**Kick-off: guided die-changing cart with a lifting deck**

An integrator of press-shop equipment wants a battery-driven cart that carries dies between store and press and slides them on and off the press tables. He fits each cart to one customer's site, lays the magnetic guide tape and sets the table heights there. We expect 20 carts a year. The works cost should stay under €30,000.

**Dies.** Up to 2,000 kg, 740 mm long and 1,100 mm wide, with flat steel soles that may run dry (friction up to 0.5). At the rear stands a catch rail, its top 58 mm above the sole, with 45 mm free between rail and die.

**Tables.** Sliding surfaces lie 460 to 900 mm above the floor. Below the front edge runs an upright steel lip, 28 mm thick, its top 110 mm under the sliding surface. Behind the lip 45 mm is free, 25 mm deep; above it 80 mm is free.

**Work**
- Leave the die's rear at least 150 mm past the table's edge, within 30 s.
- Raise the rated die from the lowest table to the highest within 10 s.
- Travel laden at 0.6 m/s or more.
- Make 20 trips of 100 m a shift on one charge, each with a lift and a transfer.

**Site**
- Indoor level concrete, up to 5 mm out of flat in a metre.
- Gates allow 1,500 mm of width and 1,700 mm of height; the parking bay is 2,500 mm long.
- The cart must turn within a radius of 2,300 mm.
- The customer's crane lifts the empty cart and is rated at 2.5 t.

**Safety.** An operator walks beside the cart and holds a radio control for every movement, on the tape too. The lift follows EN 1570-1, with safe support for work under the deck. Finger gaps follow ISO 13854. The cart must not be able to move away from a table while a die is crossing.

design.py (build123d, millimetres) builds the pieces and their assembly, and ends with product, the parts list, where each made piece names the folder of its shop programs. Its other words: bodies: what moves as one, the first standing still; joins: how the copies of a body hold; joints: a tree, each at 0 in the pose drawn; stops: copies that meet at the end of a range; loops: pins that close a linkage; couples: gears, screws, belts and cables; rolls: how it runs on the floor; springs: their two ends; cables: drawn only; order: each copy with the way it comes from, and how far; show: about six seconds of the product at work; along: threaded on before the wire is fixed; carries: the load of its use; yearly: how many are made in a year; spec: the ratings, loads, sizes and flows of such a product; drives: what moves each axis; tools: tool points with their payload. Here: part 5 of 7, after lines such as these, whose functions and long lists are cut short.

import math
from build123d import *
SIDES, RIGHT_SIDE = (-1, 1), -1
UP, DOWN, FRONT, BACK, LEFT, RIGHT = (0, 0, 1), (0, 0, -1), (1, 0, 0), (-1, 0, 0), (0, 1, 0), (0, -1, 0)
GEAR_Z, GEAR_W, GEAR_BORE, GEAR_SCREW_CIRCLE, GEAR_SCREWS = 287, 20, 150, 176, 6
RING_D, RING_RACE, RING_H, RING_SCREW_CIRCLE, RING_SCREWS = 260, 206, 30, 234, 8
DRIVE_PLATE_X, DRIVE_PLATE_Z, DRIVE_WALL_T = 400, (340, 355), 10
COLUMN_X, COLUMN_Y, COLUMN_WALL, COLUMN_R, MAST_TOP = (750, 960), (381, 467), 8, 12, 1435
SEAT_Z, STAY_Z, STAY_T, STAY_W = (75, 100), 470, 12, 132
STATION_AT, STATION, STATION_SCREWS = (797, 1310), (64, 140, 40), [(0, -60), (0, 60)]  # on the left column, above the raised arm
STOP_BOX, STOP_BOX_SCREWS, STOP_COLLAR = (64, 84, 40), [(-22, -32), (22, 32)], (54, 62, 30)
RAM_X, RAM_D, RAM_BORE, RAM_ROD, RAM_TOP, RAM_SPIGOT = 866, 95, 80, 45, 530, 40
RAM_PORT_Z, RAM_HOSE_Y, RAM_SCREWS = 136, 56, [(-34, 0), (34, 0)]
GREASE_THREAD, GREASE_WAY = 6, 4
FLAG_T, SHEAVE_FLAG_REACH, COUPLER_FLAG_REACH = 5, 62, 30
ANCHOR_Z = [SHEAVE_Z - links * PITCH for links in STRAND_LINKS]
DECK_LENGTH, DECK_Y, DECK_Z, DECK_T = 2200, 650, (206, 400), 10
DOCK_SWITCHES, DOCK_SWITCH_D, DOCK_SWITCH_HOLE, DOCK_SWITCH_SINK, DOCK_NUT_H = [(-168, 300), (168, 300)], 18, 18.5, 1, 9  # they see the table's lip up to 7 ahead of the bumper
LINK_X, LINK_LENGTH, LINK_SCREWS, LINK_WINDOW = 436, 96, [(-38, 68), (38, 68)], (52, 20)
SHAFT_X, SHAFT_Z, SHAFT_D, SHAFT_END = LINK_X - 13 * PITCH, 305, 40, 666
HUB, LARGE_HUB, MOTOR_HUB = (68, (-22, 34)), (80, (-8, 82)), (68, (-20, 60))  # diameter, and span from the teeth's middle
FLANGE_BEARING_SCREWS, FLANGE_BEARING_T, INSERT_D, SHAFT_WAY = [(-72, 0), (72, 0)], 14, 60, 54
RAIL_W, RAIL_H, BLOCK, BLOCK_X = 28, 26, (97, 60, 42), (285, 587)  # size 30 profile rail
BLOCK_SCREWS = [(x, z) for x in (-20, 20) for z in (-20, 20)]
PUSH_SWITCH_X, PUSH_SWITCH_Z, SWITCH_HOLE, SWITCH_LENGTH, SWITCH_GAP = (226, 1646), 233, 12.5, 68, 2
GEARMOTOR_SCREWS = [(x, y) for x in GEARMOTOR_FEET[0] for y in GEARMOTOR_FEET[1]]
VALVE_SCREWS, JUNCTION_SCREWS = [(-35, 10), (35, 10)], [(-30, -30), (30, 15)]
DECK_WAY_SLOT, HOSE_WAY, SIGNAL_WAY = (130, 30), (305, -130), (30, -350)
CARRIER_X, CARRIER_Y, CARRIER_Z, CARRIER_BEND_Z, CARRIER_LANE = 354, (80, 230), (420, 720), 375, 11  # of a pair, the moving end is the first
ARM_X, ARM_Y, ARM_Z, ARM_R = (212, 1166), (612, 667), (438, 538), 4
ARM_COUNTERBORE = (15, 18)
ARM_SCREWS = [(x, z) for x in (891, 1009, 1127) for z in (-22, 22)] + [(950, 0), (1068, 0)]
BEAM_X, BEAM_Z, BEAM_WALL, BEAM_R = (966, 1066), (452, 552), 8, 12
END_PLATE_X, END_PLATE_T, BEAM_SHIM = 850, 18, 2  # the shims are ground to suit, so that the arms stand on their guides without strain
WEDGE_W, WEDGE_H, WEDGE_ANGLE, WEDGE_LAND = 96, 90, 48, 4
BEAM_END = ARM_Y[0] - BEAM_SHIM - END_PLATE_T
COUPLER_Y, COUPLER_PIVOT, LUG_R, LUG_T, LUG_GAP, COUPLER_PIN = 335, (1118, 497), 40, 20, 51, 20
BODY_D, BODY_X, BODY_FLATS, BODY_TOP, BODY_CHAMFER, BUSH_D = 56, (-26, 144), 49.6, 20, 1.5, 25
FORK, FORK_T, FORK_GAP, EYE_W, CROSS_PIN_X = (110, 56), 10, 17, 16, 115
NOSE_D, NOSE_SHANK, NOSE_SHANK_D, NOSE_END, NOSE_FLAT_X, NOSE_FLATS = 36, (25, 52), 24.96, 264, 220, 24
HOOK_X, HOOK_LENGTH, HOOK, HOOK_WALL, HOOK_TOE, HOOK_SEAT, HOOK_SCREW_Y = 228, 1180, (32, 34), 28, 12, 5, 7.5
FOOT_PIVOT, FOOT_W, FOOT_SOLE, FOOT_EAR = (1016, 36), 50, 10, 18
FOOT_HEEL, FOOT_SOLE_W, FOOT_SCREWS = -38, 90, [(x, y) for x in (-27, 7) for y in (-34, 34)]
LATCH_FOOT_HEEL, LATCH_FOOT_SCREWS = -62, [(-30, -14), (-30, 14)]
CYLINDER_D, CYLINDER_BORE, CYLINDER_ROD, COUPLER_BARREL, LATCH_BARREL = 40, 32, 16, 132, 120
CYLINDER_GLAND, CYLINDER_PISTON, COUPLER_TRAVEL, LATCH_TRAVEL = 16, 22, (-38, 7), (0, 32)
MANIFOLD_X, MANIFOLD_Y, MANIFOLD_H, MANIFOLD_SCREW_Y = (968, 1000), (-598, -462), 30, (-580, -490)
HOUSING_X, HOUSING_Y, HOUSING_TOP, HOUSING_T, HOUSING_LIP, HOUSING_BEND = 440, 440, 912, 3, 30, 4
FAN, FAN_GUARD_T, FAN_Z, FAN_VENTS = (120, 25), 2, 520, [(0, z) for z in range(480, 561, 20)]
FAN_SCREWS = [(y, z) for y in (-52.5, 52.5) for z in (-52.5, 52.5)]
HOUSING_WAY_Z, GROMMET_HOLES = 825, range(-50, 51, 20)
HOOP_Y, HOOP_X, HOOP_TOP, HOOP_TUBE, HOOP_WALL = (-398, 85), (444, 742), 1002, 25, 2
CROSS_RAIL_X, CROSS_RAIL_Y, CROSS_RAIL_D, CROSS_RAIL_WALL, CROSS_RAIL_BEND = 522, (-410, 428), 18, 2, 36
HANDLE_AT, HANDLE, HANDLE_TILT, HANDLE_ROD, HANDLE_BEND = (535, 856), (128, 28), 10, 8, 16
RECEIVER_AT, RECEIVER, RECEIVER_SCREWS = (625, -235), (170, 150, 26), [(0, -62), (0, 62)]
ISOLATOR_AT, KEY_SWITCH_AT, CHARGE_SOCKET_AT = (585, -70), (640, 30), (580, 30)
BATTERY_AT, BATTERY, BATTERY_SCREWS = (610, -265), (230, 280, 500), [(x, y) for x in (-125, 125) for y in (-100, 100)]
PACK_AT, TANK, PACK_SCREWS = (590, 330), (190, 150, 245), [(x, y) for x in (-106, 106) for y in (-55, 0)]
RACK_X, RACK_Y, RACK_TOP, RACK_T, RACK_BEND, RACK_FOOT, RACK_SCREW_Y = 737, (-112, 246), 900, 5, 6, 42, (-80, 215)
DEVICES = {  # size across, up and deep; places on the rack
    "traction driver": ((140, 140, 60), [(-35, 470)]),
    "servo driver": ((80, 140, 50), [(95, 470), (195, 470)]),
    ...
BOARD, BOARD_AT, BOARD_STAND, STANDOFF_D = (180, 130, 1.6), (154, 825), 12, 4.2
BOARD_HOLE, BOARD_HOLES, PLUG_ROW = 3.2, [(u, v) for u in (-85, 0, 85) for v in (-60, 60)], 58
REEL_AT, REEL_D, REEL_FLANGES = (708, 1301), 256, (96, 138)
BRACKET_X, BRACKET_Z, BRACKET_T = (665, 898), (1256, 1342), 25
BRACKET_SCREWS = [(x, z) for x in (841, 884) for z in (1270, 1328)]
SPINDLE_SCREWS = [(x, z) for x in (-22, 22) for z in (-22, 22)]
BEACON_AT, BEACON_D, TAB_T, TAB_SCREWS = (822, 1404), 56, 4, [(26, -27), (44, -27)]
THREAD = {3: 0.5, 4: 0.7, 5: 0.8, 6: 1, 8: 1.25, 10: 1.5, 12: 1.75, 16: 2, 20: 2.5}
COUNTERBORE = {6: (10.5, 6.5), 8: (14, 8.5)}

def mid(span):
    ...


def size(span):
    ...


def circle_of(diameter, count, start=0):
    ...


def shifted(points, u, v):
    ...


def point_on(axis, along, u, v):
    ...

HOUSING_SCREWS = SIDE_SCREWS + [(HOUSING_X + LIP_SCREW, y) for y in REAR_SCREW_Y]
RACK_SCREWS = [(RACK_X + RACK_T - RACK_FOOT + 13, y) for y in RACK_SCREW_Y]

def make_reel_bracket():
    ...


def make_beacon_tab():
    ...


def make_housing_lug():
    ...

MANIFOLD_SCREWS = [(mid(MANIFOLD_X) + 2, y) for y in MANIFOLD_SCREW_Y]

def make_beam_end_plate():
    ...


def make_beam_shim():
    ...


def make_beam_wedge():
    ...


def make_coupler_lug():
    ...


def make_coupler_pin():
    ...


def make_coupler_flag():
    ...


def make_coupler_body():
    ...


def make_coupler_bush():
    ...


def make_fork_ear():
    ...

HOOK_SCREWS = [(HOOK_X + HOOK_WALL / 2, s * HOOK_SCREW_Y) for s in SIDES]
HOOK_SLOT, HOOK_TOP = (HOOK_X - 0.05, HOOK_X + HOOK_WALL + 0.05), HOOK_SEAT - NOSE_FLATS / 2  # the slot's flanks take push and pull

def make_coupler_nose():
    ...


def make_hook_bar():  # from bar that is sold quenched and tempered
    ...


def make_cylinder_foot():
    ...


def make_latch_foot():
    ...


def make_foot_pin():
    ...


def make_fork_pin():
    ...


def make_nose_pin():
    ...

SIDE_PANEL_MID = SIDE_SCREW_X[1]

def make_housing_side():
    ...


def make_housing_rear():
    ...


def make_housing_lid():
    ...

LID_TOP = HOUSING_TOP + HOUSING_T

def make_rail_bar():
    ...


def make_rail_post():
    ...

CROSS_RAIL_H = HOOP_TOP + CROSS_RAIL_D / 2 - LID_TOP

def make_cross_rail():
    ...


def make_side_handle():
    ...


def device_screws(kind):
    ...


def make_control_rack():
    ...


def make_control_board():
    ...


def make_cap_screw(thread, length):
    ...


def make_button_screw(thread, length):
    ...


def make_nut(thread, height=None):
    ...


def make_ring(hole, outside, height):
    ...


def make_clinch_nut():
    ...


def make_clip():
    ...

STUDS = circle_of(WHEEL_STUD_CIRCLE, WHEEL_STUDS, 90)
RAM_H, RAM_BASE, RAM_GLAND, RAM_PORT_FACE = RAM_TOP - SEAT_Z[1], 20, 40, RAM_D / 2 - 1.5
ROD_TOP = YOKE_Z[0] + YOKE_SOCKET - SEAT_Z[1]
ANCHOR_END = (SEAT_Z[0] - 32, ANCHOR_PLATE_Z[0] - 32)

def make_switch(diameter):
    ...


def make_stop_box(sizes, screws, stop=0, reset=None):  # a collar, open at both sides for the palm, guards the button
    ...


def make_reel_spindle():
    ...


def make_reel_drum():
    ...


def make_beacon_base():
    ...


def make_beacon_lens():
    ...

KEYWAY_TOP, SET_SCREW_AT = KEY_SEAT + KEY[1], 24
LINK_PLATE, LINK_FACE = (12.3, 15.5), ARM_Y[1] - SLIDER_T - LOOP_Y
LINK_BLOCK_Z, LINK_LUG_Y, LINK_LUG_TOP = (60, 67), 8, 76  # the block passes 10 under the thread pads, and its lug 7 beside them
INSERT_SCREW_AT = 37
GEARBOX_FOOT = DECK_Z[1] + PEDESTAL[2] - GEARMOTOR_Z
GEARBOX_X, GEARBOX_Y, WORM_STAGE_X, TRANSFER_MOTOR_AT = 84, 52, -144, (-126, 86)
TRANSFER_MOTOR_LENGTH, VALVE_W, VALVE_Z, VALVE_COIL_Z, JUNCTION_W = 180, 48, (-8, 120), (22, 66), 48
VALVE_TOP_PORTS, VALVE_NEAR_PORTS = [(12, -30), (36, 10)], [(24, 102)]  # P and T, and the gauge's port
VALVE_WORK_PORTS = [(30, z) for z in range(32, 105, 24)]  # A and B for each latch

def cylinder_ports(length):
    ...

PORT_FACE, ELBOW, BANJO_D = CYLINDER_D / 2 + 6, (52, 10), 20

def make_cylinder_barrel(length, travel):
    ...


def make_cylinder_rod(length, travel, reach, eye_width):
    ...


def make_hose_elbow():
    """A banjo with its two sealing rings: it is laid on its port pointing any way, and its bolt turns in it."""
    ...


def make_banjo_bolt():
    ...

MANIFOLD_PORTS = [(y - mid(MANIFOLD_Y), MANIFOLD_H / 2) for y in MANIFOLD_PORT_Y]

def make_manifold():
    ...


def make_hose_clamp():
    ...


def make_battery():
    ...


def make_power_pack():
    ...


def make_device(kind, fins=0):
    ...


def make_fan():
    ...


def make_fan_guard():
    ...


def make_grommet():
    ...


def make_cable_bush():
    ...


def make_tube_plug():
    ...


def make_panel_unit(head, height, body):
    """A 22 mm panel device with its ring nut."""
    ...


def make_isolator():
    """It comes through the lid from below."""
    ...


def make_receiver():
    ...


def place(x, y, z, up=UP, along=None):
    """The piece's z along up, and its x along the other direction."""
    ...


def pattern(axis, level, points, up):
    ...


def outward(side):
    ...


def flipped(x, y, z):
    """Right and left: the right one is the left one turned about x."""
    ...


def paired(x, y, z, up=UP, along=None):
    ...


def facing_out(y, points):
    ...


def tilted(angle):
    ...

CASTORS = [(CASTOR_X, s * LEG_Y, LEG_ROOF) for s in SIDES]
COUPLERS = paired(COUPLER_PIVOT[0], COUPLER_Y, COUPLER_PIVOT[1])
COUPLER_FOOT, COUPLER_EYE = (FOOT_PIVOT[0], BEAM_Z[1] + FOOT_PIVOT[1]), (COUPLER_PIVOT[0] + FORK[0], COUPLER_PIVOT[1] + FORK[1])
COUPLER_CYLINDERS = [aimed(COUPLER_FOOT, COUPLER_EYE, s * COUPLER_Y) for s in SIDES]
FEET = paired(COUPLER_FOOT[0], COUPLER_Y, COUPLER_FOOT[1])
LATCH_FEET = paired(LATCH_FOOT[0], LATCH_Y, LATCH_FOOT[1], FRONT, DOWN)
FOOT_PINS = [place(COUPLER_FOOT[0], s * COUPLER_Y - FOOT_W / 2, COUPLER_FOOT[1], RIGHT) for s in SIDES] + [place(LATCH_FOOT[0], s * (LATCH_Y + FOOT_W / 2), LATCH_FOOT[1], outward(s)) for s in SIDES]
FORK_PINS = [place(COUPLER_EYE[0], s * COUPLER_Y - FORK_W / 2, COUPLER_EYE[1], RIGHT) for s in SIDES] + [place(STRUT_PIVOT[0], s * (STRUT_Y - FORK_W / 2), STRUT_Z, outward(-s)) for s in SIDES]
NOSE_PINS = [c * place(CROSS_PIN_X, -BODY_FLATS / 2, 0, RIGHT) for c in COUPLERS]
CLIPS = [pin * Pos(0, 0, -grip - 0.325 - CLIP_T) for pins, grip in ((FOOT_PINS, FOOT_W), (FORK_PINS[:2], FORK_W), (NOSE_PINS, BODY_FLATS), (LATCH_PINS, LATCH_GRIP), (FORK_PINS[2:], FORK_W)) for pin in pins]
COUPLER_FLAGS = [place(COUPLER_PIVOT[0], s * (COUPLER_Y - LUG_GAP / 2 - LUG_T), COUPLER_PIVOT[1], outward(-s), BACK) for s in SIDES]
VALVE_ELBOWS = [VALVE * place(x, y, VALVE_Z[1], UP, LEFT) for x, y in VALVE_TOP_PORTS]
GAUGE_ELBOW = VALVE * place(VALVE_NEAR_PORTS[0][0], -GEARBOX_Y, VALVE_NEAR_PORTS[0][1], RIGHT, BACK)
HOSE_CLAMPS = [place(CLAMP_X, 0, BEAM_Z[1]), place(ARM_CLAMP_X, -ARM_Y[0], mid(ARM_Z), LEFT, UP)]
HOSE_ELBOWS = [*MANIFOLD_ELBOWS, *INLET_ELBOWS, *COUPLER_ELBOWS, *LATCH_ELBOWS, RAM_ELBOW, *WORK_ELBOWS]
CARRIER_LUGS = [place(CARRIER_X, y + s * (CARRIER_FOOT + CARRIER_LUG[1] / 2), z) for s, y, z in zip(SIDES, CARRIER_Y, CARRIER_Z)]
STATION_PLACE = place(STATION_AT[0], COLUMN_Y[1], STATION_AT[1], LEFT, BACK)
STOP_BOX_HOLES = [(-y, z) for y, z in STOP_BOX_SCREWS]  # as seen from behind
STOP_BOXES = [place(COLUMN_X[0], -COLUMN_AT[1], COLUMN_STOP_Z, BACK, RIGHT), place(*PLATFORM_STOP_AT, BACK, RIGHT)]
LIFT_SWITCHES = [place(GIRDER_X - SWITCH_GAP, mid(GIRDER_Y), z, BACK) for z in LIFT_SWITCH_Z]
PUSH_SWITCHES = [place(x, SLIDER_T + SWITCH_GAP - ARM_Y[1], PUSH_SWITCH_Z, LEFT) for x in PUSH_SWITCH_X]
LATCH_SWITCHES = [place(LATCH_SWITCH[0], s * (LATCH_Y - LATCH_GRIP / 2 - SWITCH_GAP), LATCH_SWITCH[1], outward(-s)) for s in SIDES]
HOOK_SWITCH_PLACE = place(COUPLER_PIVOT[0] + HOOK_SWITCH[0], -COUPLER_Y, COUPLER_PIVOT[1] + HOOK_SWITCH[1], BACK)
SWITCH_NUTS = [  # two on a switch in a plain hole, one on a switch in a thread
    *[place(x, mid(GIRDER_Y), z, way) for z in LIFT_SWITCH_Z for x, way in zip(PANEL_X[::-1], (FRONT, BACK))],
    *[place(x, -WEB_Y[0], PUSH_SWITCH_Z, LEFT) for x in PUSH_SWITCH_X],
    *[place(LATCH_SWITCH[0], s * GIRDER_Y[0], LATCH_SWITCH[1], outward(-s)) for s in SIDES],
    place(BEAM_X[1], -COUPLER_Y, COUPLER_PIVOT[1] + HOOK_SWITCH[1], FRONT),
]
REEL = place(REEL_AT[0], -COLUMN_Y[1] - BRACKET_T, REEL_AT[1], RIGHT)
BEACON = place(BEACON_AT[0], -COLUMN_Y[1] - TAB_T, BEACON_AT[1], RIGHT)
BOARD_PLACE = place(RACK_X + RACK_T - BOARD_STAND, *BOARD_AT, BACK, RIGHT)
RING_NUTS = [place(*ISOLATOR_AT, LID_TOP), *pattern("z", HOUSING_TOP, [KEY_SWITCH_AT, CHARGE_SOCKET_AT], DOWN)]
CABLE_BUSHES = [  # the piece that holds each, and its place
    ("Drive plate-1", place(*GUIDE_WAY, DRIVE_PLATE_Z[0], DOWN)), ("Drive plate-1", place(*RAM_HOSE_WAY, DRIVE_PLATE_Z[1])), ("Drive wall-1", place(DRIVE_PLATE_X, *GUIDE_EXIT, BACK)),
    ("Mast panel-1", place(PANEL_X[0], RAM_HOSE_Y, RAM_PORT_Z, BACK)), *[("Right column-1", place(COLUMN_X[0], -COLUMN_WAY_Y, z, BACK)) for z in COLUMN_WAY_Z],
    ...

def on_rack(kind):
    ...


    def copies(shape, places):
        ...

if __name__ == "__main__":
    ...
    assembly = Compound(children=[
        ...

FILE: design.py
        *copies(make_beam_end_plate(), paired(mid(BEAM_X), BEAM_END + END_PLATE_T / 2, mid(ARM_Z))),  # Beam end plate
        *copies(make_beam_shim(), paired(mid(BEAM_X), ARM_Y[0] - BEAM_SHIM / 2, mid(ARM_Z))),  # Beam shim
        *copies(make_beam_wedge(), flipped(BEAM_X[1], -BEAM_END, ARM_Z[1] - WEDGE_H / 2 - 4)[::-1]),  # Beam wedge
        *copies(make_coupler_lug(), [c * Pos(0, k * (LUG_GAP + LUG_T) / 2, 0) for c in COUPLERS for k in (-1, 1)]),  # Coupler lug
        *copies(make_cap_screw(8, 55), facing_out(ARM_Y[1] - ARM_COUNTERBORE[1], shifted(ARM_SCREWS, 0, mid(ARM_Z)))),  # Arm screw
        *copies(make_coupler_body(), COUPLERS),  # Coupler body
        *copies(make_fork_ear(), [c * Pos(FORK[0], k * (FORK_GAP + FORK_T) / 2, FORK[1]) for c in COUPLERS for k in (-1, 1)]),  # Fork ear
        *copies(make_coupler_bush(), [c * place(0, 2 - BODY_FLATS / 2, 0, LEFT) for c in COUPLERS]),  # Coupler bush
        *copies(make_coupler_nose(), COUPLERS),  # Coupler nose
        *copies(make_nose_pin(), NOSE_PINS),  # Nose pin
        *copies(make_coupler_pin(), COUPLER_FLAGS),  # Coupler pin
        *copies(make_coupler_flag(), COUPLER_FLAGS),  # Coupler flag
        *copies(make_button_screw(6, 16), [flag * Pos(COUPLER_FLAG_REACH, 0, FLAG_T) for flag in COUPLER_FLAGS]),  # Coupler flag screw
        place(COUPLER_PIVOT[0] + HOOK_X, 0, COUPLER_PIVOT[1] + HOOK_TOP - HOOK[1]) * make_hook_bar(),  # Hook bar-1
        *copies(make_cap_screw(8, 25), [c * Pos(x, y, NOSE_FLATS / 2 - COUNTERBORE[8][1]) for c in COUPLERS for x, y in HOOK_SCREWS]),  # Hook screw
        *copies(make_cylinder_foot(), FEET),  # Cylinder foot
        *copies(make_cap_screw(8, 25), [foot * Pos(x, y, FOOT_SOLE - FOOT_PIVOT[1]) for foot in FEET for x, y in FOOT_SCREWS]),  # Foot screw
        *copies(make_latch_foot(), LATCH_FEET),  # Latch foot
        *copies(make_cap_screw(8, 25), [foot * Pos(x, y, FOOT_SOLE - FOOT_PIVOT[1]) for foot in LATCH_FEET for x, y in LATCH_FOOT_SCREWS]),  # Latch foot screw
        *copies(make_cylinder_barrel(COUPLER_BARREL, COUPLER_TRAVEL), COUPLER_CYLINDERS),  # Coupler barrel
        *copies(make_cylinder_rod(COUPLER_BARREL, COUPLER_TRAVEL, math.dist(COUPLER_FOOT, COUPLER_EYE), EYE_W), COUPLER_CYLINDERS),  # Coupler rod
        *copies(make_foot_pin(), FOOT_PINS),  # Foot pin
        *copies(make_fork_pin(), FORK_PINS),  # Fork pin
        *copies(make_clip(), CLIPS),  # Clip
        place(mid(MANIFOLD_X), mid(MANIFOLD_Y), BEAM_Z[1]) * make_manifold(),  # Manifold-1
        *copies(make_cap_screw(6, 40), pattern("z", BEAM_Z[1] + MANIFOLD_H, MANIFOLD_SCREWS, UP)),  # Manifold screw
        *copies(make_hose_elbow(), HOSE_ELBOWS),  # Hose elbow
        *copies(make_banjo_bolt(), [*HOSE_ELBOWS, *VALVE_ELBOWS, GAUGE_ELBOW]),  # Banjo bolt
        *copies(make_hose_clamp(), HOSE_CLAMPS),  # Hose clamp
        *copies(make_button_screw(6, 35), [clamp * Pos(0, 0, 24) for clamp in HOSE_CLAMPS]),  # Clamp screw

        place(REEL_AT[0], -COLUMN_Y[1], REEL_AT[1]) * make_reel_bracket(),  # Reel bracket-1
        *copies(make_cap_screw(8, 35), pattern("y", -COLUMN_Y[1] - BRACKET_T, BRACKET_SCREWS, RIGHT)),  # Bracket screw

        REEL * make_reel_spindle(),  # Reel spindle-1
        REEL * make_reel_drum(),  # Reel drum-1
        *copies(make_cap_screw(8, 35), pattern("y", -COLUMN_Y[1], shifted(SPINDLE_SCREWS, *REEL_AT), LEFT)),  # Spindle screw
        place(BEACON_AT[0], -COLUMN_Y[1], BEACON_AT[1]) * make_beacon_tab(),  # Beacon tab-1
        *copies(make_button_screw(5, 12), pattern("y", -COLUMN_Y[1] - TAB_T, shifted(TAB_SCREWS, *BEACON_AT), RIGHT)),  # Tab screw
        BEACON * make_beacon_base(),  # Beacon base-1
        BEACON * Pos(0, 0, 26) * make_beacon_lens(),  # Beacon lens-1
        *copies(make_switch(12), [*LIFT_SWITCHES, *PUSH_SWITCHES, *LATCH_SWITCHES, HOOK_SWITCH_PLACE]),  # Proximity switch
        *copies(make_nut(12, 6), SWITCH_NUTS),  # Switch nut
        STATION_PLACE * make_stop_box(STATION, STATION_SCREWS, stop=20, reset=-32),  # Stop station-1
        *copies(make_stop_box(STOP_BOX, STOP_BOX_HOLES), STOP_BOXES),  # Stop button
        *copies(make_cap_screw(5, 14), [STATION_PLACE * Pos(u, v, 6) for u, v in STATION_SCREWS] + [box * Pos(u, v, 6) for box in STOP_BOXES for u, v in STOP_BOX_HOLES]),  # Station screw

        place(*BATTERY_AT, DRIVE_PLATE_Z[1]) * make_battery(),  # Battery-1
        place(*PACK_AT, DRIVE_PLATE_Z[1]) * make_power_pack(),  # Power pack-1
        *copies(make_cap_screw(8, 20), pattern("z", DRIVE_PLATE_Z[1] + 8, shifted(BATTERY_SCREWS, *BATTERY_AT) + shifted(PACK_SCREWS, *PACK_AT), UP)),  # Mounting screw
        place(RACK_X, 0, DRIVE_PLATE_Z[1]) * make_control_rack(),  # Control rack-1
        *copies(make_device("traction driver", 12), on_rack("traction driver")),  # Traction driver
        *copies(make_device("servo driver", 6), on_rack("servo driver")),  # Servo driver
        *copies(make_device("fuse block"), on_rack("fuse block")),  # Fuse block
        *copies(make_device("precharge"), on_rack("precharge")),  # Precharge unit
        *copies(make_device("contactor"), on_rack("contactor")),  # Contactor
        *copies(make_device("fuse holder"), on_rack("fuse holder")),  # Main fuse
        *copies(make_device("converter", 6), on_rack("converter")),  # Converter
        *copies(make_device("safety relay"), on_rack("safety relay")),  # Safety relay
        *copies(make_device("button relay"), on_rack("button relay")),  # Button relay
        *copies(make_button_screw(5, 10), pattern("x", RACK_X - 4, [p for kind in DEVICES for p in device_screws(kind)], BACK)),  # Device screw
        *copies(make_ring(3, STANDOFF_D, BOARD_STAND), pattern("x", RACK_X + RACK_T, shifted(BOARD_HOLES, *BOARD_AT), BACK)),  # Standoff
        BOARD_PLACE * make_control_board(),  # Control board-1
        *copies(make_cap_screw(3, 8), [BOARD_PLACE * Pos(u, v, BOARD[2]) for u, v in BOARD_HOLES]),  # Board screw
        place(HOUSING_X, 0, DRIVE_PLATE_Z[1]) * make_housing_rear(),  # Housing rear-1
        CARRIER_LUGS[1] * make_housing_lug(),  # Housing lug-1
        place(HOUSING_X + HOUSING_T, 0, FAN_Z, FRONT) * make_fan(),  # Fan-1
        place(HOUSING_X + HOUSING_T + FAN[1], 0, FAN_Z, FRONT) * make_fan_guard(),  # Fan guard-1
        *copies(make_button_screw(4, 40), pattern("x", HOUSING_X, shifted(FAN_SCREWS, 0, FAN_Z), BACK)),  # Fan screw
        *copies(make_nut(4), pattern("x", HOUSING_X + HOUSING_T + FAN[1] + FAN_GUARD_T, shifted(FAN_SCREWS, 0, FAN_Z), FRONT)),  # Fan nut
        *copies(make_grommet(), [place(HOUSING_X, CARRIER_Y[1], HOUSING_WAY_Z, BACK, UP), place(*HOSE_WAY, DECK_Z[1], UP, LEFT)]),  # Grommet
        *copies(make_cable_bush(), [spot for _, spot in CABLE_BUSHES]),  # Cable bush
        *copies(make_housing_side(), [place(SIDE_PANEL_MID, s * HOUSING_Y, DRIVE_PLATE_Z[1], UP, outward(-s)) for s in SIDES]),  # Housing side
        place(HANDLE_AT[0], -HOUSING_Y, HANDLE_AT[1], RIGHT, (tilted(HANDLE_TILT)[0], 0, -tilted(HANDLE_TILT)[1])) * make_side_handle(),  # Side handle-1
        *copies(make_button_screw(6, 12), pattern("z", DRIVE_PLATE_Z[1] + RACK_T, RACK_SCREWS, UP) + pattern("z", DRIVE_PLATE_Z[1] + HOUSING_T, HOUSING_SCREWS, UP)),  # Housing screw
        *copies(make_clinch_nut(), pattern("z", HOUSING_TOP - HOUSING_T, HOUSING_SCREWS, DOWN)),  # Lid nut
        place(HOUSING_X, 0, HOUSING_TOP) * make_housing_lid(),  # Housing lid-1
        *copies(make_button_screw(5, 10), pattern("z", LID_TOP, HOUSING_SCREWS, UP)),  # Lid screw
        *copies(make_rail_bar(), [place(mid(HOOP_X), y, HOOP_TOP) for y in HOOP_Y]),  # Rail bar
        *copies(make_rail_post(), [place(x, y, HOOP_TOP, way, DOWN) for y in HOOP_Y for x, way in zip(HOOP_X, (BACK, FRONT))]),  # Rail post
        place(CROSS_RAIL_X, CROSS_RAIL_Y[1], LID_TOP) * make_cross_rail(),  # Cross rail-1
        place(CROSS_RAIL_X, CROSS_RAIL_Y[0], LID_TOP + CROSS_RAIL_H, RIGHT) * make_tube_plug(),  # Tube plug-1
        place(*RECEIVER_AT, LID_TOP) * make_receiver(),  # Radio receiver-1
        *copies(make_cap_screw(5, 30), pattern("z", LID_TOP + RECEIVER[2] - 10, shifted(RECEIVER_SCREWS, *RECEIVER_AT), UP)),  # Receiver screw
        *copies(make_nut(5), pattern("z", HOUSING_TOP, shifted(RECEIVER_SCREWS, *RECEIVER_AT), DOWN)),  # Receiver nut
        place(*ISOLATOR_AT, LID_TOP) * make_isolator(),  # Battery isolator-1
        place(*KEY_SWITCH_AT, LID_TOP) * make_panel_unit(24, 24, 30),  # Key switch-1
        place(*CHARGE_SOCKET_AT, LID_TOP) * make_panel_unit(30, 22, 30),  # Charge socket-1
        *copies(make_ring(22, 30, 6), RING_NUTS),  # Ring nut
    ])


# Parts list

BLUE, YELLOW, BLACK, GREY = "#0d4f94 paint", "#e09a14 paint", "#17181a paint", "#6f7278 paint"
BRIGHT, BLACKENED, PLAIN = "zinc steel", "blackened steel", "steel"
S235, S355, C45, ALLOY = "mild steel S235", "structural steel S355", "steel C45", "alloy steel 42CrMo4"

MADE = [  # material, finish, and the count of each piece
    (S235, BLUE, {"Leg": 2, "Service cover": 1}),
    (S355, BLUE, {"Leg lid": 2, "Leg cap": 4, "Rest pad": 4, "Cross plate": 2, "Drive wall": 1, "Drive plate": 1, "Ram seat": 1, "Ram stay": 1, "Right column": 1, "Left column": 1, "Mast channel": 2,
                  "Column head": 2, "Gusset": 2, "Mast panel": 1, "Top tie": 1, "Bogie plate": 2, "Bogie cheek": 4, "Rocker plate": 4, "Rocker tie": 2, "Strut bracket": 2, "Service strut": 2}),
    (S355, YELLOW, {"Carriage girder": 2, "Bridge": 1, "Bridge gusset": 4, "Bridge brace": 2, "Carriage tie": 1, "Centre bulkhead": 1, "Outer bulkhead": 2, "Anchor plate": 1, "Anchor rib": 1, "Deck bearer": 2, "Front bearer": 1,
                    "Rear bearer": 1, "Side girder": 2, "Rail seat": 2, "Rear rib": 3, "Rear wall": 1, "Platform pad": 2, "Side flange": 2, "Thread pad": 10, "Front wall": 1, "Corner block": 2, "Skirt post": 8,
                    "Stop block": 4, "Jack block": 2, "Centre plate": 1, "Side arm": 2, "Slider plate": 2, "Striker": 4, "Beam": 1, "Beam end plate": 2, "Beam wedge": 2, "Coupler lug": 4,
                    "Rear skirt": 2, "Front skirt": 2, "Guard back": 1, "Rear nip cover": 2, "Front nip cover": 2, "Nip block": 2}),
    (S235, YELLOW, {"Chain guard": 1, "Chain tray": 2, "Sprocket guard": 1, "Hose cover": 1, "Beam cover": 1}),
    (S235, GREY, {"Wear strip": 2, "Right front plate": 1, "Left front plate": 1, "Pedestal": 2}),
    (S235, BLACK, {"Reel bracket": 1, "Housing rear": 1, "Housing lug": 1, "Housing side": 2, "Housing lid": 1, "Rail bar": 2, "Rail post": 4, "Cross rail": 1}),
    (S355, BLACK, {"Side handle": 1}),
    (S355, BRIGHT, {"Lane plate": 2, "Hatch": 1, "Rear platform": 1, "Platform lug": 1, "Guard loop": 1, "Latch bearing": 2, "Latch lever": 2, "Mirrored latch lever": 2, "Keeper": 6, "Tensioner": 2, "Stop post": 1}),
    (S235, BRIGHT, {"Control rack": 1, "Wheel spacer": 8, "Beacon tab": 1}),
    (S235, PLAIN, {"Beam shim": 2}),
    (S355, BLACKENED, {"Yoke block": 1, "Yoke cheek": 2, "Sheave flag": 1, "Sheave pin": 1, "Coupler body": 2, "Fork ear": 4, "Coupler pin": 2, "Coupler flag": 2, "Cylinder foot": 2, "Latch foot": 2}),
    (C45, PLAIN, {"Axle": 4, "Rocker pin": 2, "Idler pin": 2, "Steering gear": 1, "Steering pinion": 1, "Sheave": 1, "Cross shaft": 1, "Inner deck plate": 2, "Outer deck plate": 2}),
    (ALLOY, BLACKENED, {"Hook bar": 1}),
    (ALLOY, BRIGHT, {"Latch nose": 2, "Coupler nose": 2, "Latch pin": 4, "Foot pin": 4, "Fork pin": 4, "Nose pin": 2}),
    ("phosphor bronze", "bronze", {"Sheave bush": 2, "Coupler bush": 2, "Rocker bush": 4}),
    ("HDPE", "#232426 plastic", {"Chain guide": 4}),
    ("aluminium 6061-T6", "aluminium", {"Step pocket": 2}),
    ("FR4", "green plastic", {"Control board": 1}),
]

STANDARD = {
    "ISO4762 M3x8": {"Board screw": 6}, "ISO4762 M5x14": {"Carrier screw": 4, "Station screw": 6}, "ISO4762 M5x30": {"Receiver screw": 2}, "ISO4762 M5x60": {"Junction screw": 2},
    "ISO4762 M6x40": {"Sensor screw": 4, "Manifold screw": 2}, "ISO4762 M6x50": {"Upper latch screw": 4}, "ISO4762 M6x60": {"Valve screw": 2},
    "ISO4762 M8x16": {"Pinion screw": 1}, "ISO4762 M8x20": {"Mounting screw": 8}, "ISO4762 M8x25": {"Steering screw": 4, "Wear strip screw": 4, "Centre back screw": 2, "Foot screw": 8, "Latch foot screw": 4},
    "ISO4762 M8x30": {"Slewing screw": 8, "Rail screw": 36}, "ISO4762 M8x35": {"Spindle screw": 4, "Bracket screw": 4}, "ISO4762 M8x50": {"Latch screw": 4}, "ISO4762 M8x55": {"Arm screw": 16}, "ISO4762 M8x65": {"Gear screw": 6},
    "ISO4762 M10x20": {"Castor screw": 8}, "ISO4762 M10x35": {"Yoke screw": 4}, "ISO4762 M10x40": {"Ram screw": 2}, "ISO4762 M10x120": {"Gearmotor screw": 4},
    "ISO4762 M12x25": {"Bogie screw": 8, "Bearing screw": 6}, "ISO4762 M12x35": {"Tie screw": 6}, "ISO4762 M12x65": {"Rod screw": 1},
    "ISO7380 M4x40": {"Fan screw": 4}, "ISO7380 M5x10": {"Device screw": 22, "Lid screw": 9, "Beam cover screw": 2}, "ISO7380 M5x12": {"Tab screw": 2},
    "ISO7380 M6x12": {"Step screw": 4, "Guard screw": 4, "Cover screw": 4, "Tray screw": 12, "Line clip screw": 15, "Housing screw": 11, "Hose cover screw": 2},
    "ISO7380 M6x16": {"Coupler flag screw": 2, "Encoder screw": 2}, "ISO7380 M6x35": {"Clamp screw": 2}, "ISO7380 M8x16": {"Keeper screw": 12, "Sheave flag screw": 1, "Skirt screw": 16},
    "ISO10642 M6x16": {"Chain guide screw": 24}, "ISO10642 M8x20": {"Hatch screw": 2}, "ISO10642 M8x25": {"Block screw": 16, "Link screw": 4}, "ISO10642 M8x35": {"Centre plate screw": 2},
    "ISO10642 M10x25": {"Front plate screw": 4, "Platform screw": 8}, "ISO10642 M10x30": {"Latch bearing screw": 4},
    "ISO4026 M8x10": {"Insert set screw": 3, "Sprocket set screw": 4}, "ISO4032 M12": {"Wheel nut": 5}, "ISO4032 M20": {"Anchor nut": 4}, "ISO4035 M20": {"Anchor locknut": 2}, "ISO4035 M12x1": {"Switch nut": 9},
    "ISO4017 M12x35": {"Idler screw": 4}, "ISO7089 M12": {"Idler washer": 4}, "ISO4017 M16x90": {"Jack screw": 2}, "ISO4035 M16": {"Jack locknut": 2},
    "DIN6799 9": {"Clip": 14}, "BEARING 6205": {"Wheel bearing outer": 8, "Wheel bearing inner": 8}, "STANDOFF M3x12": {"Standoff": 6},
    "ISO10511 M4": {"Fan nut": 4}, "ISO7040 M5": {"Receiver nut": 2}, "CLINCH M5": {"Lid nut": 9},
}


def threads(axis, diameter, span, points=((0, 0),), male=False, pitch=None):
    return [{"male": male, "d": diameter, "pitch": pitch or THREAD[diameter], "from": point_on(axis, span[0], *p), "to": point_on(axis, span[1], *p)} for p in points]


def part(count, grams, finish=PLAIN, material="steel", cut=None):
    return count, {"grams": grams, "finish": finish, "material": material, **({"threads": cut} if cut else {})}


PORT, FINE, PANEL_THREAD = 1.5, 1, 1.5  # pitches of ISO 6149 M12 oil ports, of M12 and M18 sensors and of 22 mm panel devices
CAST, PLASTIC, RUBBER, TYRE = ("#b9bcc0 paint", "aluminium"), ("#232426 plastic", "PC-ABS"), ("black rubber", "rubber"), ("#b5431f plastic", "steel")


def barrel_ports(length):
    return threads("z", 12, (PORT_FACE, PORT_FACE - 9), cylinder_ports(length), pitch=PORT)


def sprocket(count, grams, hub):
    return part(count, grams, BLACKENED, cut=threads("x", 8, (KEYWAY_TOP, hub[0] / 2), [(0, SET_SCREW_AT)]))


def panel_device(count, grams, finish, body):
    return part(count, grams, finish, "PC-ABS", threads("z", 22, (0, -body), male=True, pitch=PANEL_THREAD))


UNITS = {  # each unit as it is sold, with its parts
    "swivel lifting ring M20, 2.5 t": {"Lifting ring": part(2, 730, cut=threads("z", 20, (0, -40), male=True))},
    "polyurethane load wheel 102 x 100, 1200 kg": {"Load wheel": part(4, 3400, *TYRE)},
    "spring-loaded swivel castor 100 x 40, 500 kg, travel 12, spring 100 N/mm of free length 65": {  # it carries 2 kN as drawn, so that the drive wheel keeps 4.5 kN with a die on the front edge
        "Castor plate": part(2, 1300, BRIGHT), "Castor fork": part(2, 1700, BRIGHT), "Castor arm": part(2, 520, BRIGHT), "Castor spring": part(2, 110, BLACKENED), "Castor wheel": part(2, 1200, *TYRE)},
    "upright wheel gear motor 48 V 1.5 kW, 45:1, 16 N m brake, encoder": {
        "Wheel gearbox": part(1, 19000, GREY, "cast iron", threads("z", 8, (GEAR_Z, GEAR_Z - 17), circle_of(GEAR_SCREW_CIRCLE, GEAR_SCREWS))),
        "Wheel hub": part(1, 2700, cut=threads("y", 12, (9, -16), STUDS, male=True)),
        "Traction motor": part(1, 15000, *CAST), "Traction brake": part(1, 3600, BLACKENED), "Traction encoder": part(1, 250, *PLASTIC)},
    "polyurethane drive wheel 254 x 80": {"Drive wheel": part(1, 9000, *TYRE)},
    "sealed four-point slewing ring 150 x 260": {
        "Slewing inner ring": part(1, 3700), "Slewing outer ring": part(1, 4400, cut=threads("z", 8, (RING_H + 5, RING_H - 15), circle_of(RING_SCREW_CIRCLE, RING_SCREWS, 22.5)))},
    "servo gearmotor 48 V 200 W, planetary 100:1, brake, absolute encoder": {"Steering motor": part(1, 4200, BLACK, "aluminium"), "Steering shaft": part(1, 290, cut=threads("z", 8, (0.5, 17)))},
    "ISO 7093 washer 8.4 x 24": {"Pinion washer": part(1, 6, BRIGHT)},
    "magnetic tape sensor 24 V, CAN": {"Guide sensor": part(2, 250, *PLASTIC)},  # the two give offset and heading, so the cart can steer by a point ahead of its load wheels, forward or back
    "absolute draw-wire encoder 1 m, 0.1 mm, 24 V, CAN": {"Height encoder": part(1, 400, *CAST)},
    "eye bolt M6 for a draw wire": {"Wire eye": part(1, 40, BRIGHT, cut=threads("z", 6, (0, -12), male=True))},
    "single-acting hydraulic cylinder 80/45 x 300, 160 bar, velocity fuse": {
        "Ram barrel": part(1, 8800, BLACK, cut=threads("z", 10, (0, 17), RAM_SCREWS) + threads("y", 12, (RAM_PORT_FACE, RAM_BORE / 2 - 4), [(0, RAM_PORT_Z - SEAT_Z[1])], pitch=PORT)),
        "Ram rod": part(1, 9100, "chrome", cut=threads("z", 12, (ROD_TOP, ROD_TOP - 24)))},
    "grease nipple DIN 71412 A M6": {"Grease nipple": part(1, 3, BRIGHT, cut=threads("z", GREASE_THREAD, (0, -5.5), male=True))},
    "leaf chain LH1644, 169 kN": {"Lift chain": part(1, 5570, BLACKENED)},
    "leaf chain anchor bolt M20, long, with pin": {"Mast anchor": part(1, 1660, BLACKENED, cut=threads("z", 20, (-40, ANCHOR_END[0] - ANCHOR_Z[0]), male=True))},
    "leaf chain anchor bolt M20, short, with pin": {"Deck anchor": part(1, 870, BLACKENED, cut=threads("z", 20, (-40, ANCHOR_END[1] - ANCHOR_Z[1]), male=True))},
    "adjustable combined mast roller 120 with weld-in stub, 45 kN": {"Roller stub": part(4, 1950, material=S355), "Mast roller": part(4, 2490)},
    "double-acting hydraulic cylinder 32/16 x 32, 160 bar": {"Latch barrel": part(2, 590, BLACK, cut=barrel_ports(LATCH_BARREL)), "Latch rod": part(2, 410, "chrome")},
    "double-acting hydraulic cylinder 32/16 x 45, 160 bar": {"Coupler barrel": part(2, 630, "#3a3c42 paint", cut=barrel_ports(COUPLER_BARREL)), "Coupler rod": part(2, 350, "chrome")},
    "countersunk socket screw M16 x 40, 10.9": {"Inner plate screw": part(12, 75, BRIGHT, cut=threads("z", 16, (-9, -40), male=True))},
    "countersunk socket screw M16 x 30, 10.9": {"Outer plate screw": part(16, 60, BRIGHT, cut=threads("z", 16, (-9, -30), male=True))},
    "socket cap screw M8 x 25, 12.9": {"Hook screw": part(4, 15, BLACKENED, cut=threads("z", 8, (0, -25), male=True))},
    "profile rail guide size 30 with two blocks": {"Rail": part(2, 6530), "Guide block": part(4, 1100, cut=threads("y", 8, (BLOCK[2], BLOCK[2] - 13), BLOCK_SCREWS))},
    "rubber buffer 28 x 12 with M10 stud": {"Buffer": part(4, 25, *RUBBER, threads("z", 10, (0, -16), male=True))},
    "oval flange bearing unit FYTB 40": {"Bearing housing": part(3, 1100, GREY, "cast iron"), "Bearing insert": part(3, 550, cut=threads("x", 8, (SHAFT_D / 2, INSERT_D / 2), [(0, INSERT_SCREW_AT)]))},
    "parallel key DIN 6885 A 12 x 8 x 56": {"Key": part(4, 40)},
    "parallel key DIN 6885 A 12 x 8 x 90": {"Long key": part(2, 66)},
    "sprocket 16B, 12 teeth, C45, hub 56 long, bore 40 with two keyways": {"Sprocket": sprocket(2, 1430, HUB)},
    "sprocket 16B, 12 teeth, C45, hub 80 long, bore 40 with keyway": {"Motor sprocket": sprocket(1, 1890, MOTOR_HUB)},
    "sprocket 16B, 18 teeth, C45, hub 90 long, bore 40 with two keyways": {"Large sprocket": sprocket(1, 3960, LARGE_HUB)},
    "sprocket 16B, 12 teeth, hub on both sides, bore 47 N7": {"Idler": part(2, 870, BLACKENED)},
    "sealed double-row roller bearing NNF 5005, 25 x 47 x 30, static rating 62 kN": {"Idler race": part(2, 130), "Idler hub": part(2, 110)},
    "roller chain ISO 606 16B, 158 links": {"Transfer chain": part(2, 10860, BLACKENED)},
    "roller chain ISO 606 16B, 40 links": {"Reduction chain": part(1, 2750, BLACKENED)},
    "attachment connecting link for 16B chain, with two pins, spring clip and carrier block": {"Attachment link": part(2, 340, BLACKENED, cut=threads("y", 8, (LINK_FACE, LINK_LUG_Y), LINK_SCREWS))},
    "helical worm gear motor 48 V 750 W, 1500 rpm, 135:1, 400 N m, brake, encoder": {
        "Transfer gearbox": part(1, 14500, *CAST, threads("z", 10, (GEARBOX_FOOT, GEARBOX_FOOT + 22), GEARMOTOR_SCREWS) + threads("x", 6, (GEARBOX_X, GEARBOX_X - 15), VALVE_SCREWS)
                                 + threads("x", 5, (WORM_STAGE_X, WORM_STAGE_X + 15), JUNCTION_SCREWS)),
        "Transfer output": part(1, 1700), "Transfer motor": part(1, 9000, BLACK, "aluminium"), "Transfer brake": part(1, 1800, BLACK)},
    "solenoid valve block 4/3, 24 V 20 W, two A and two B ports, pilot checks, port reliefs 60 bar": {  # the reliefs let the latches give way if the deck sinks onto them
        "Latch valve": part(1, 2000, *CAST, threads("z", 12, (VALVE_Z[1], VALVE_Z[1] - 10), VALVE_TOP_PORTS, pitch=PORT) + threads("y", 12, (-GEARBOX_Y, 10 - GEARBOX_Y), VALVE_NEAR_PORTS, pitch=PORT)
                            + threads("x", 12, (VALVE_W, VALVE_W - 10), VALVE_WORK_PORTS, pitch=PORT)),
        "Valve coil": part(2, 220, *PLASTIC)},
    "brass banjo hose end 12, with two sealing rings": {"Valve elbow": part(2, 80, "brass", "brass")},
    "brass banjo 12 with a capped test coupling and two sealing rings": {"Gauge elbow": part(1, 80, "brass", "brass")},
    "steel banjo hose end 12, with two sealing rings": {"Hose elbow": part(19, 75, BRIGHT)},
    "hollow banjo bolt DIN 7643 M12 x 1.5": {"Banjo bolt": part(22, 28, BRIGHT, cut=threads("z", 12, (2, -8), male=True, pitch=PORT))},
    "two-line hydraulic manifold M12 x 1.5": {
        "Manifold": part(1, 330, "aluminium", "aluminium", threads("x", 12, (size(MANIFOLD_X) / 2, size(MANIFOLD_X) / 2 - 9), MANIFOLD_PORTS, pitch=PORT)
                         + threads("x", 12, (-size(MANIFOLD_X) / 2, 9 - size(MANIFOLD_X) / 2), MANIFOLD_PORTS[:2], pitch=PORT))},
    "twin hose clamp DIN 3015-3": {"Hose clamp": part(2, 30, "#232426 plastic", "PP")},
    "rubber-lined clip DIN 3016, 28 x 16": {"Line clip": part(15, 20, BRIGHT)},
    "energy chain 68 x 14 inside, bend radius 75, 590 long, with two end brackets": {"Carrier end": part(2, 250, "#232426 plastic", "PA6-GF30")},
    "junction box IP65 with terminals and plug sockets": {"Junction box": part(1, 600, "#8d9096 paint", "aluminium")},
    "spring hose reel for twin hose and a sensor cable, 3 m": {"Reel spindle": part(1, 2100, BLACK, cut=threads("z", 8, (0, 14), SPINDLE_SCREWS)), "Reel drum": part(1, 7500, BLACK)},  # its spring, swivel and slip ring are inside
    "amber LED beacon 24 V 3 W": {"Beacon base": part(1, 70, *PLASTIC, threads("z", 12, (0, -10), male=True, pitch=FINE)), "Beacon lens": part(1, 40, "#ff7a1a plastic", "PC")},
    "inductive proximity switch M12 x 1, range 4 mm, 24 V PNP, with plug": {"Proximity switch": part(7, 35, "chrome", "brass", threads("z", 12, (0, SWITCH_LENGTH - 8), male=True, pitch=FINE))},
    "inductive proximity switch M18 x 1, flush, range 8 mm, 24 V PNP, with plug": {
        "Dock switch": part(2, 70, BLACKENED, "brass", threads("z", DOCK_SWITCH_D, (0, SWITCH_LENGTH - 8), male=True, pitch=FINE))},
    "thin hexagon nut M18 x 1": {"Dock switch nut": part(2, 27, cut=threads("z", DOCK_SWITCH_D, (0, DOCK_NUT_H), pitch=FINE))},
    "LiFePO4 battery 48 V 100 Ah with protection board, thermistors and a fused charging port": {"Battery": part(1, 48000, "#2b2d31 paint")},
    "hydraulic power pack 48 V 2.2 kW, 7.5 L/min, relief 160 bar, 24 V proportional raise and lower valves, holding valve, throttled 40 bar branch with coupler valve, pilot checks and port reliefs 60 bar": {
        "Power pack": part(1, 21800, GREY)},  # the reliefs let the hook swing up at 2.9 kN if the deck sinks while it lies on a die
    "traction driver 48 V 35 A, peak 90, CAN, safe torque off, brake output": {"Traction driver": part(1, 1700, *CAST)},
    "servo driver 48 V 20 A, peak 40, CAN, safe torque off, brake output": {"Servo driver": part(2, 700, *CAST)},
    "fan 120 x 25, 24 V 5 W": {"Fan": part(1, 180, *PLASTIC)},
    "wire finger guard 120": {"Fan guard": part(1, 40, "chrome")},
    "split cable grommet 130 x 30, six ways": {"Grommet": part(2, 50, *RUBBER)},
    "rubber cable bush 30 / 25": {"Cable bush": part(16, 4, *RUBBER)},
    "ribbed plug for round tube 18 x 2": {"Tube plug": part(1, 2, "#232426 plastic", "LDPE")},
    "DC contactor 200 A, coil 24 V, mirror contact": {"Contactor": part(2, 450, *PLASTIC)},
    "ANL fuse 150 A and 10 A control fuse in a covered holder": {"Main fuse": part(1, 200, *PLASTIC)},
    "covered fuse block 58 V with MIDI fuses 80, 60, 25 and 15 A, and a minus bar": {"Fuse block": part(1, 550, *PLASTIC)},
    "precharge unit 48 V, 22 ohm, with contactor release": {"Precharge unit": part(1, 120, *PLASTIC)},
    "battery isolator 48 V 250 A with key": {"Battery isolator": part(1, 260, "#232426 plastic", "PC-ABS", threads("z", 22, (-2, 16), male=True, pitch=PANEL_THREAD))},
    "DC converter 48 V to 24 V 240 W, 15 A for 3 s": {"Converter": part(1, 500, *CAST)},
    "safety relay 24 V, two channels, monitored reset, feedback loop, four force-guided make contacts and a signal contact": {"Safety relay": part(1, 200, "#e3c11c plastic", "PC-ABS")},
    "safety relay 24 V, two channels, automatic start, three force-guided make contacts": {"Button relay": part(1, 180, "#e3c11c plastic", "PC-ABS")},
    "radio remote, hand transmitter with stop and hold button, receiver 24 V, CAN, two stop and two hold contacts to PL d": {"Radio receiver": part(1, 600, "#e09a14 plastic", "PC-ABS")},
    "emergency stop button in a box IP65 with guard collar, two break contacts": {"Stop button": part(2, 200, "#e3c11c plastic", "PC-ABS")},
    "control station with emergency stop button in a guard collar, two break contacts, and reset button": {"Stop station": part(1, 280, "#e3c11c plastic", "PC-ABS")},
    "key switch 22 mm": {"Key switch": panel_device(1, 70, "#232426 plastic", 20)},
    "charging socket 22 mm, 48 V 30 A, with cap": {"Charge socket": panel_device(1, 60, "#232426 plastic", 20)},
    "ring nut M22 x 1.5": {"Ring nut": part(3, 4, *PLASTIC, threads("z", 22, (0, 6), pitch=PANEL_THREAD))},
}

PARTS = {
    **{name: (count, {"folder": name.lower().replace(" ", "_"), "material": material, "finish": finish}) for material, finish, counts in MADE for name, count in counts.items()},
    **{name: (count, {"bought": standard}) for standard, counts in STANDARD.items() for name, count in counts.items()},
    **{name: (count, {"bought": unit, **words}) for unit, parts in UNITS.items() for name, (count, words) in parts.items()},
}


def nth(name, *numbers):
    return [f"{name}-{k}" for k in numbers]


def every(*names):
    return [copy for name in names for copy in nth(name, *range(1, PARTS[name][0] + 1))]


def share(k, of, *names):
    """The k-th of so many equal shares of each piece's copies; of two, the right side is the first."""
    return [copy for name in names for copy in every(name)[k * PARTS[name][0] // of:(k + 1) * PARTS[name][0] // of]]


HANDS = (0, "right"), (1, "left")
QUARTERS = range(4)


# Bodies and joins

DECK_FRAME = ("Carriage girder", "Bridge", "Bridge gusset", "Bridge brace", "Carriage tie", "Centre bulkhead", "Outer bulkhead", "Anchor plate", "Anchor rib", "Deck bearer", "Front bearer", "Rear bearer", "Side girder", "Rear rib",
              "Rear wall", "Side flange", "Thread pad", "Front wall", "Corner block", "Skirt post", "Stop block", "Jack block", "Nip block", "Rail seat", "Platform pad")


def banjos(*numbers):
    return nth("Hose elbow", *numbers) + nth("Banjo bolt", *numbers)


BODIES = {
    "frame": every("Leg"),
    **{f"{hand} rocker": share(k, 2, "Rocker plate", "Rocker tie", "Rocker bush", "Axle", "Wheel bearing inner", "Wheel spacer") + share(k, 3, "Keeper", "Keeper screw") for k, hand in HANDS},
    **{f"load wheel {k + 1}": share(k, 4, "Load wheel", "Wheel bearing outer") for k in QUARTERS},
    **{f"{hand} castor": share(k, 2, "Castor fork", "Castor spring") for k, hand in HANDS},
    **{f"{hand} castor arm": share(k, 2, "Castor arm") for k, hand in HANDS},
    **{f"{hand} castor wheel": share(k, 2, "Castor wheel") for k, hand in HANDS},
    **{f"{hand} strut": share(k, 2, "Service strut") for k, hand in HANDS},
    "steering": every("Wheel gearbox", "Traction motor", "Traction brake", "Traction encoder", "Steering gear", "Slewing inner ring", "Gear screw"),
    "drive wheel": every("Wheel hub", "Drive wheel", "Wheel nut"),
    "steering pinion": every("Steering shaft", "Steering pinion", "Pinion washer", "Pinion screw"),
    "ram": every("Ram rod", "Yoke block", "Rod screw", "Yoke cheek", "Yoke screw", "Sheave pin", "Sheave flag", "Sheave flag screw", "Grease nipple",
                 "Lift chain"),
    "sheave": every("Sheave", "Sheave bush"),
    "deck": every(*DECK_FRAME, "Deck anchor", "Roller stub", "Wear strip", "Wear strip screw", "Centre plate", "Centre plate screw", "Right front plate", "Left front plate", "Front plate screw",
                  "Lane plate", "Hatch", "Hatch screw", "Inner deck plate", "Outer deck plate", "Inner plate screw", "Outer plate screw", "Rear platform", "Platform screw", "Rear skirt", "Front skirt",
                  "Skirt screw", "Rail", "Rail screw", "Buffer", "Bearing housing", "Bearing screw", "Idler hub", "Idler screw", "Tensioner", "Jack screw", "Jack locknut", "Transfer chain", "Reduction chain", "Pedestal",
                  "Transfer gearbox", "Transfer motor", "Transfer brake", "Gearmotor screw", "Latch valve", "Valve coil", "Valve screw", "Valve elbow", "Gauge elbow", "Junction box", "Junction screw", "Chain guard",
                  "Guard back", "Guard screw", "Guard loop", "Chain tray", "Sprocket guard", "Tray screw", "Latch bearing", "Latch bearing screw", "Chain guide", "Chain guide screw", "Line clip", "Line clip screw",
                  "Platform lug", "Wire eye", "Stop post", "Idler pin", "Idler washer", "Centre back screw", "Dock switch", "Dock switch nut", "Latch foot", "Latch foot screw", "Rear nip cover", "Front nip cover",
                  "Hose cover", "Hose cover screw")
    + share(1, 2, "Anchor nut", "Anchor locknut", "Foot pin", "Grommet", "Stop button") + share(0, 2, "Carrier end", "Carrier screw") + nth("Clip", 3, 4) + nth("Station screw", 5, 6)
    + nth("Proximity switch", 3, 4, 5, 6) + nth("Switch nut", 5, 6, 7, 8) + nth("Cable bush", 7, 8, 11, 12, 13, 14, 16) + banjos(16, 17, 18, 19) + nth("Banjo bolt", 20, 21, 22),
    **{f"mast roller {k + 1}": share(k, 4, "Mast roller") for k in QUARTERS},
    "cross shaft": every("Cross shaft", "Key", "Long key", "Bearing insert", "Insert set screw", "Large sprocket", "Sprocket") + nth("Sprocket set screw", 1, 2, 4),
    "transfer output": ["Transfer output-1", "Motor sprocket-1", "Sprocket set screw-3"],
    **{f"{hand} idler": share(k, 2, "Idler", "Idler race") for k, hand in HANDS},
    "beam": every("Beam", "Beam end plate", "Beam wedge", "Coupler lug", "Side arm", "Slider plate", "Guide block", "Block screw", "Attachment link", "Link screw", "Arm screw", "Coupler pin", "Coupler flag",
                  "Coupler flag screw", "Manifold", "Manifold screw", "Hose clamp", "Clamp screw", "Striker", "Beam shim", "Cylinder foot", "Foot screw", "Beam cover", "Beam cover screw")
    + share(0, 2, "Foot pin") + nth("Clip", 1, 2) + banjos(*range(1, 7)) + ["Proximity switch-7", "Switch nut-9", "Cable bush-15"],
    "hook": every("Coupler body", "Fork ear", "Coupler bush", "Coupler nose", "Nose pin", "Hook bar", "Hook screw") + nth("Fork pin", 1, 2) + nth("Clip", 5, 6, 7, 8),
    **{f"{hand} coupler barrel": share(k, 2, "Coupler barrel") + banjos(7 + 2 * k, 8 + 2 * k) for k, hand in HANDS},
    **{f"{hand} coupler rod": share(k, 2, "Coupler rod") for k, hand in HANDS},
    **{f"{hand} latch": share(k, 2, "Latch lever", "Mirrored latch lever", "Latch nose", "Latch screw", "Upper latch screw", "Latch pin") + nth("Clip", 9 + 2 * k, 10 + 2 * k) for k, hand in HANDS},
    **{f"{hand} latch barrel": share(k, 2, "Latch barrel") + banjos(11 + 2 * k, 12 + 2 * k) for k, hand in HANDS},
    **{f"{hand} latch rod": share(k, 2, "Latch rod") for k, hand in HANDS},
    "reel": every("Reel drum"),
}


def joined(how, these, those):
    return [[a, b, how] for a in these for b in those]


def weld_all(name, *others):
    """Each copy of the first to every copy of the others."""
    return joined("weld", every(name), every(*others))


def weld_each(name, *others):
    """Each copy of the first to its own share of the others."""
    count = PARTS[name][0]
    return [join for k in range(count) for join in joined("weld", share(k, count, name), share(k, count, *others))]


COLUMNS = ["Right column-1", "Left column-1"]
LID_NUTS = {panel: share(k, 3, "Lid nut") for k, panel in enumerate(every("Housing side", "Housing rear"))}

JOINS = [
    *weld_each("Leg", "Leg lid", "Leg cap", "Strut bracket"), *weld_each("Leg lid", "Leg cap", "Rest pad", "Mast channel", "Gusset"),

    *weld_all("Leg", "Cross plate", "Drive wall", "Mast panel", "Ram seat"), *weld_all("Leg lid", "Drive wall", "Mast panel"),
    *[join for k, column in enumerate(COLUMNS) for join in joined("weld", [column], share(k, 2, "Leg lid", "Mast channel", "Column head", "Gusset") + every("Mast panel"))],
    *weld_all("Drive plate", "Drive wall", "Gusset", "Mast panel"), *weld_all("Mast panel", "Ram seat", "Ram stay"), ["Ram seat-1", "Cross plate-2", "weld"],
    *weld_each("Bogie plate", "Bogie cheek"), *weld_each("Rocker tie", "Rocker plate"), *weld_each("Sheave flag", "Sheave pin"), *weld_each("Coupler flag", "Coupler pin"),
    *weld_all("Carriage girder", "Bridge", "Carriage tie", "Centre bulkhead", "Deck bearer", "Front bearer", "Front wall"), *weld_each("Carriage girder", "Bridge gusset", "Outer bulkhead", "Roller stub"),
    *weld_all("Bridge", "Bridge gusset"), *joined("weld", every("Carriage tie"), nth("Bridge gusset", 2, 4)), *weld_each("Bridge brace", "Bridge gusset"), *joined("weld", ["Anchor plate-1"], ["Centre bulkhead-1", "Carriage girder-2"]),
    *weld_all("Anchor rib", "Anchor plate", "Centre bulkhead"), *weld_each("Side flange", "Thread pad"), *weld_all("Rear platform", "Guard loop", "Platform lug", "Stop post"),
    *weld_all("Side girder", "Deck bearer", "Front bearer", "Rear bearer", "Rear wall", "Front wall"), *weld_each("Side girder", "Outer bulkhead", "Side flange", "Skirt post", "Stop block", "Jack block", "Nip block", "Rail seat"),
    *weld_each("Rear skirt", "Rear nip cover"), *weld_each("Front skirt", "Front nip cover"), *[[*share(k, 2, "Idler", "Idler race"), "press"] for k, _ in HANDS],
    *weld_all("Rear rib", "Rear wall", "Rear bearer"), *weld_all("Side flange", "Deck bearer", "Front bearer", "Front wall"), *weld_all("Front wall", "Corner block"), *weld_all("Rear wall", "Platform pad"),
    *weld_each("Side arm", "Slider plate"), *weld_each("Slider plate", "Striker"), *weld_all("Beam", "Beam end plate", "Beam wedge", "Coupler lug"), *weld_each("Beam end plate", "Beam wedge"), *weld_each("Coupler body", "Fork ear"),
    ["Housing side-1", "Side handle-1", "weld"], *weld_all("Housing rear", "Housing lug"), *weld_all("Housing lid", "Rail post", "Cross rail"), *weld_each("Rail bar", "Rail post"), *weld_all("Cross rail", "Rail bar"),
    *[join for k in QUARTERS for join in joined("press", share(k, 4, "Load wheel"), share(k, 4, "Wheel bearing outer"))], *[[*share(k, 4, "Rocker plate", "Rocker bush"), "press"] for k in QUARTERS],
    *joined("press", every("Sheave"), every("Sheave bush")), *[[*share(k, 2, "Coupler body", "Coupler bush"), "press"] for k, _ in HANDS], *joined("press", every("Control rack"), every("Standoff")),
    ["Cross rail-1", "Tube plug-1", "press"], ["Housing rear-1", "Grommet-1", "press"], ["Rear platform-1", "Grommet-2", "press"],
    *[join for panel, nuts in LID_NUTS.items() for join in joined("press", [panel], nuts)], *[[wall, bush, "press"] for (wall, _), bush in zip(CABLE_BUSHES, every("Cable bush"))],
]


# Axes

def hinge(name, on, at, axis, **words):
    return {"name": name, "type": "hinge", "on": on, "moves": words.pop("moves", name), "at": at, "axis": axis, **words}


def slide(name, on, at, axis, **words):
    return {**hinge(name, on, at, axis, **words), "type": "slide"}


def across(point, y):
    return point[0], y, point[1]


def on_castor(k, point):
    return tuple(Vector(CASTORS[k]) + Vector(across(point, 0)))


def cylinder(name, on, foot, eye, y, swing, stroke):
    heading = (Vector(across(eye, y)) - Vector(across(foot, y))).normalized()
    return [hinge(f"{name} barrel", on, across(foot, y), LEFT, range=swing), slide(f"{name} rod", f"{name} barrel", across(eye, y), tuple(heading), range=stroke)]
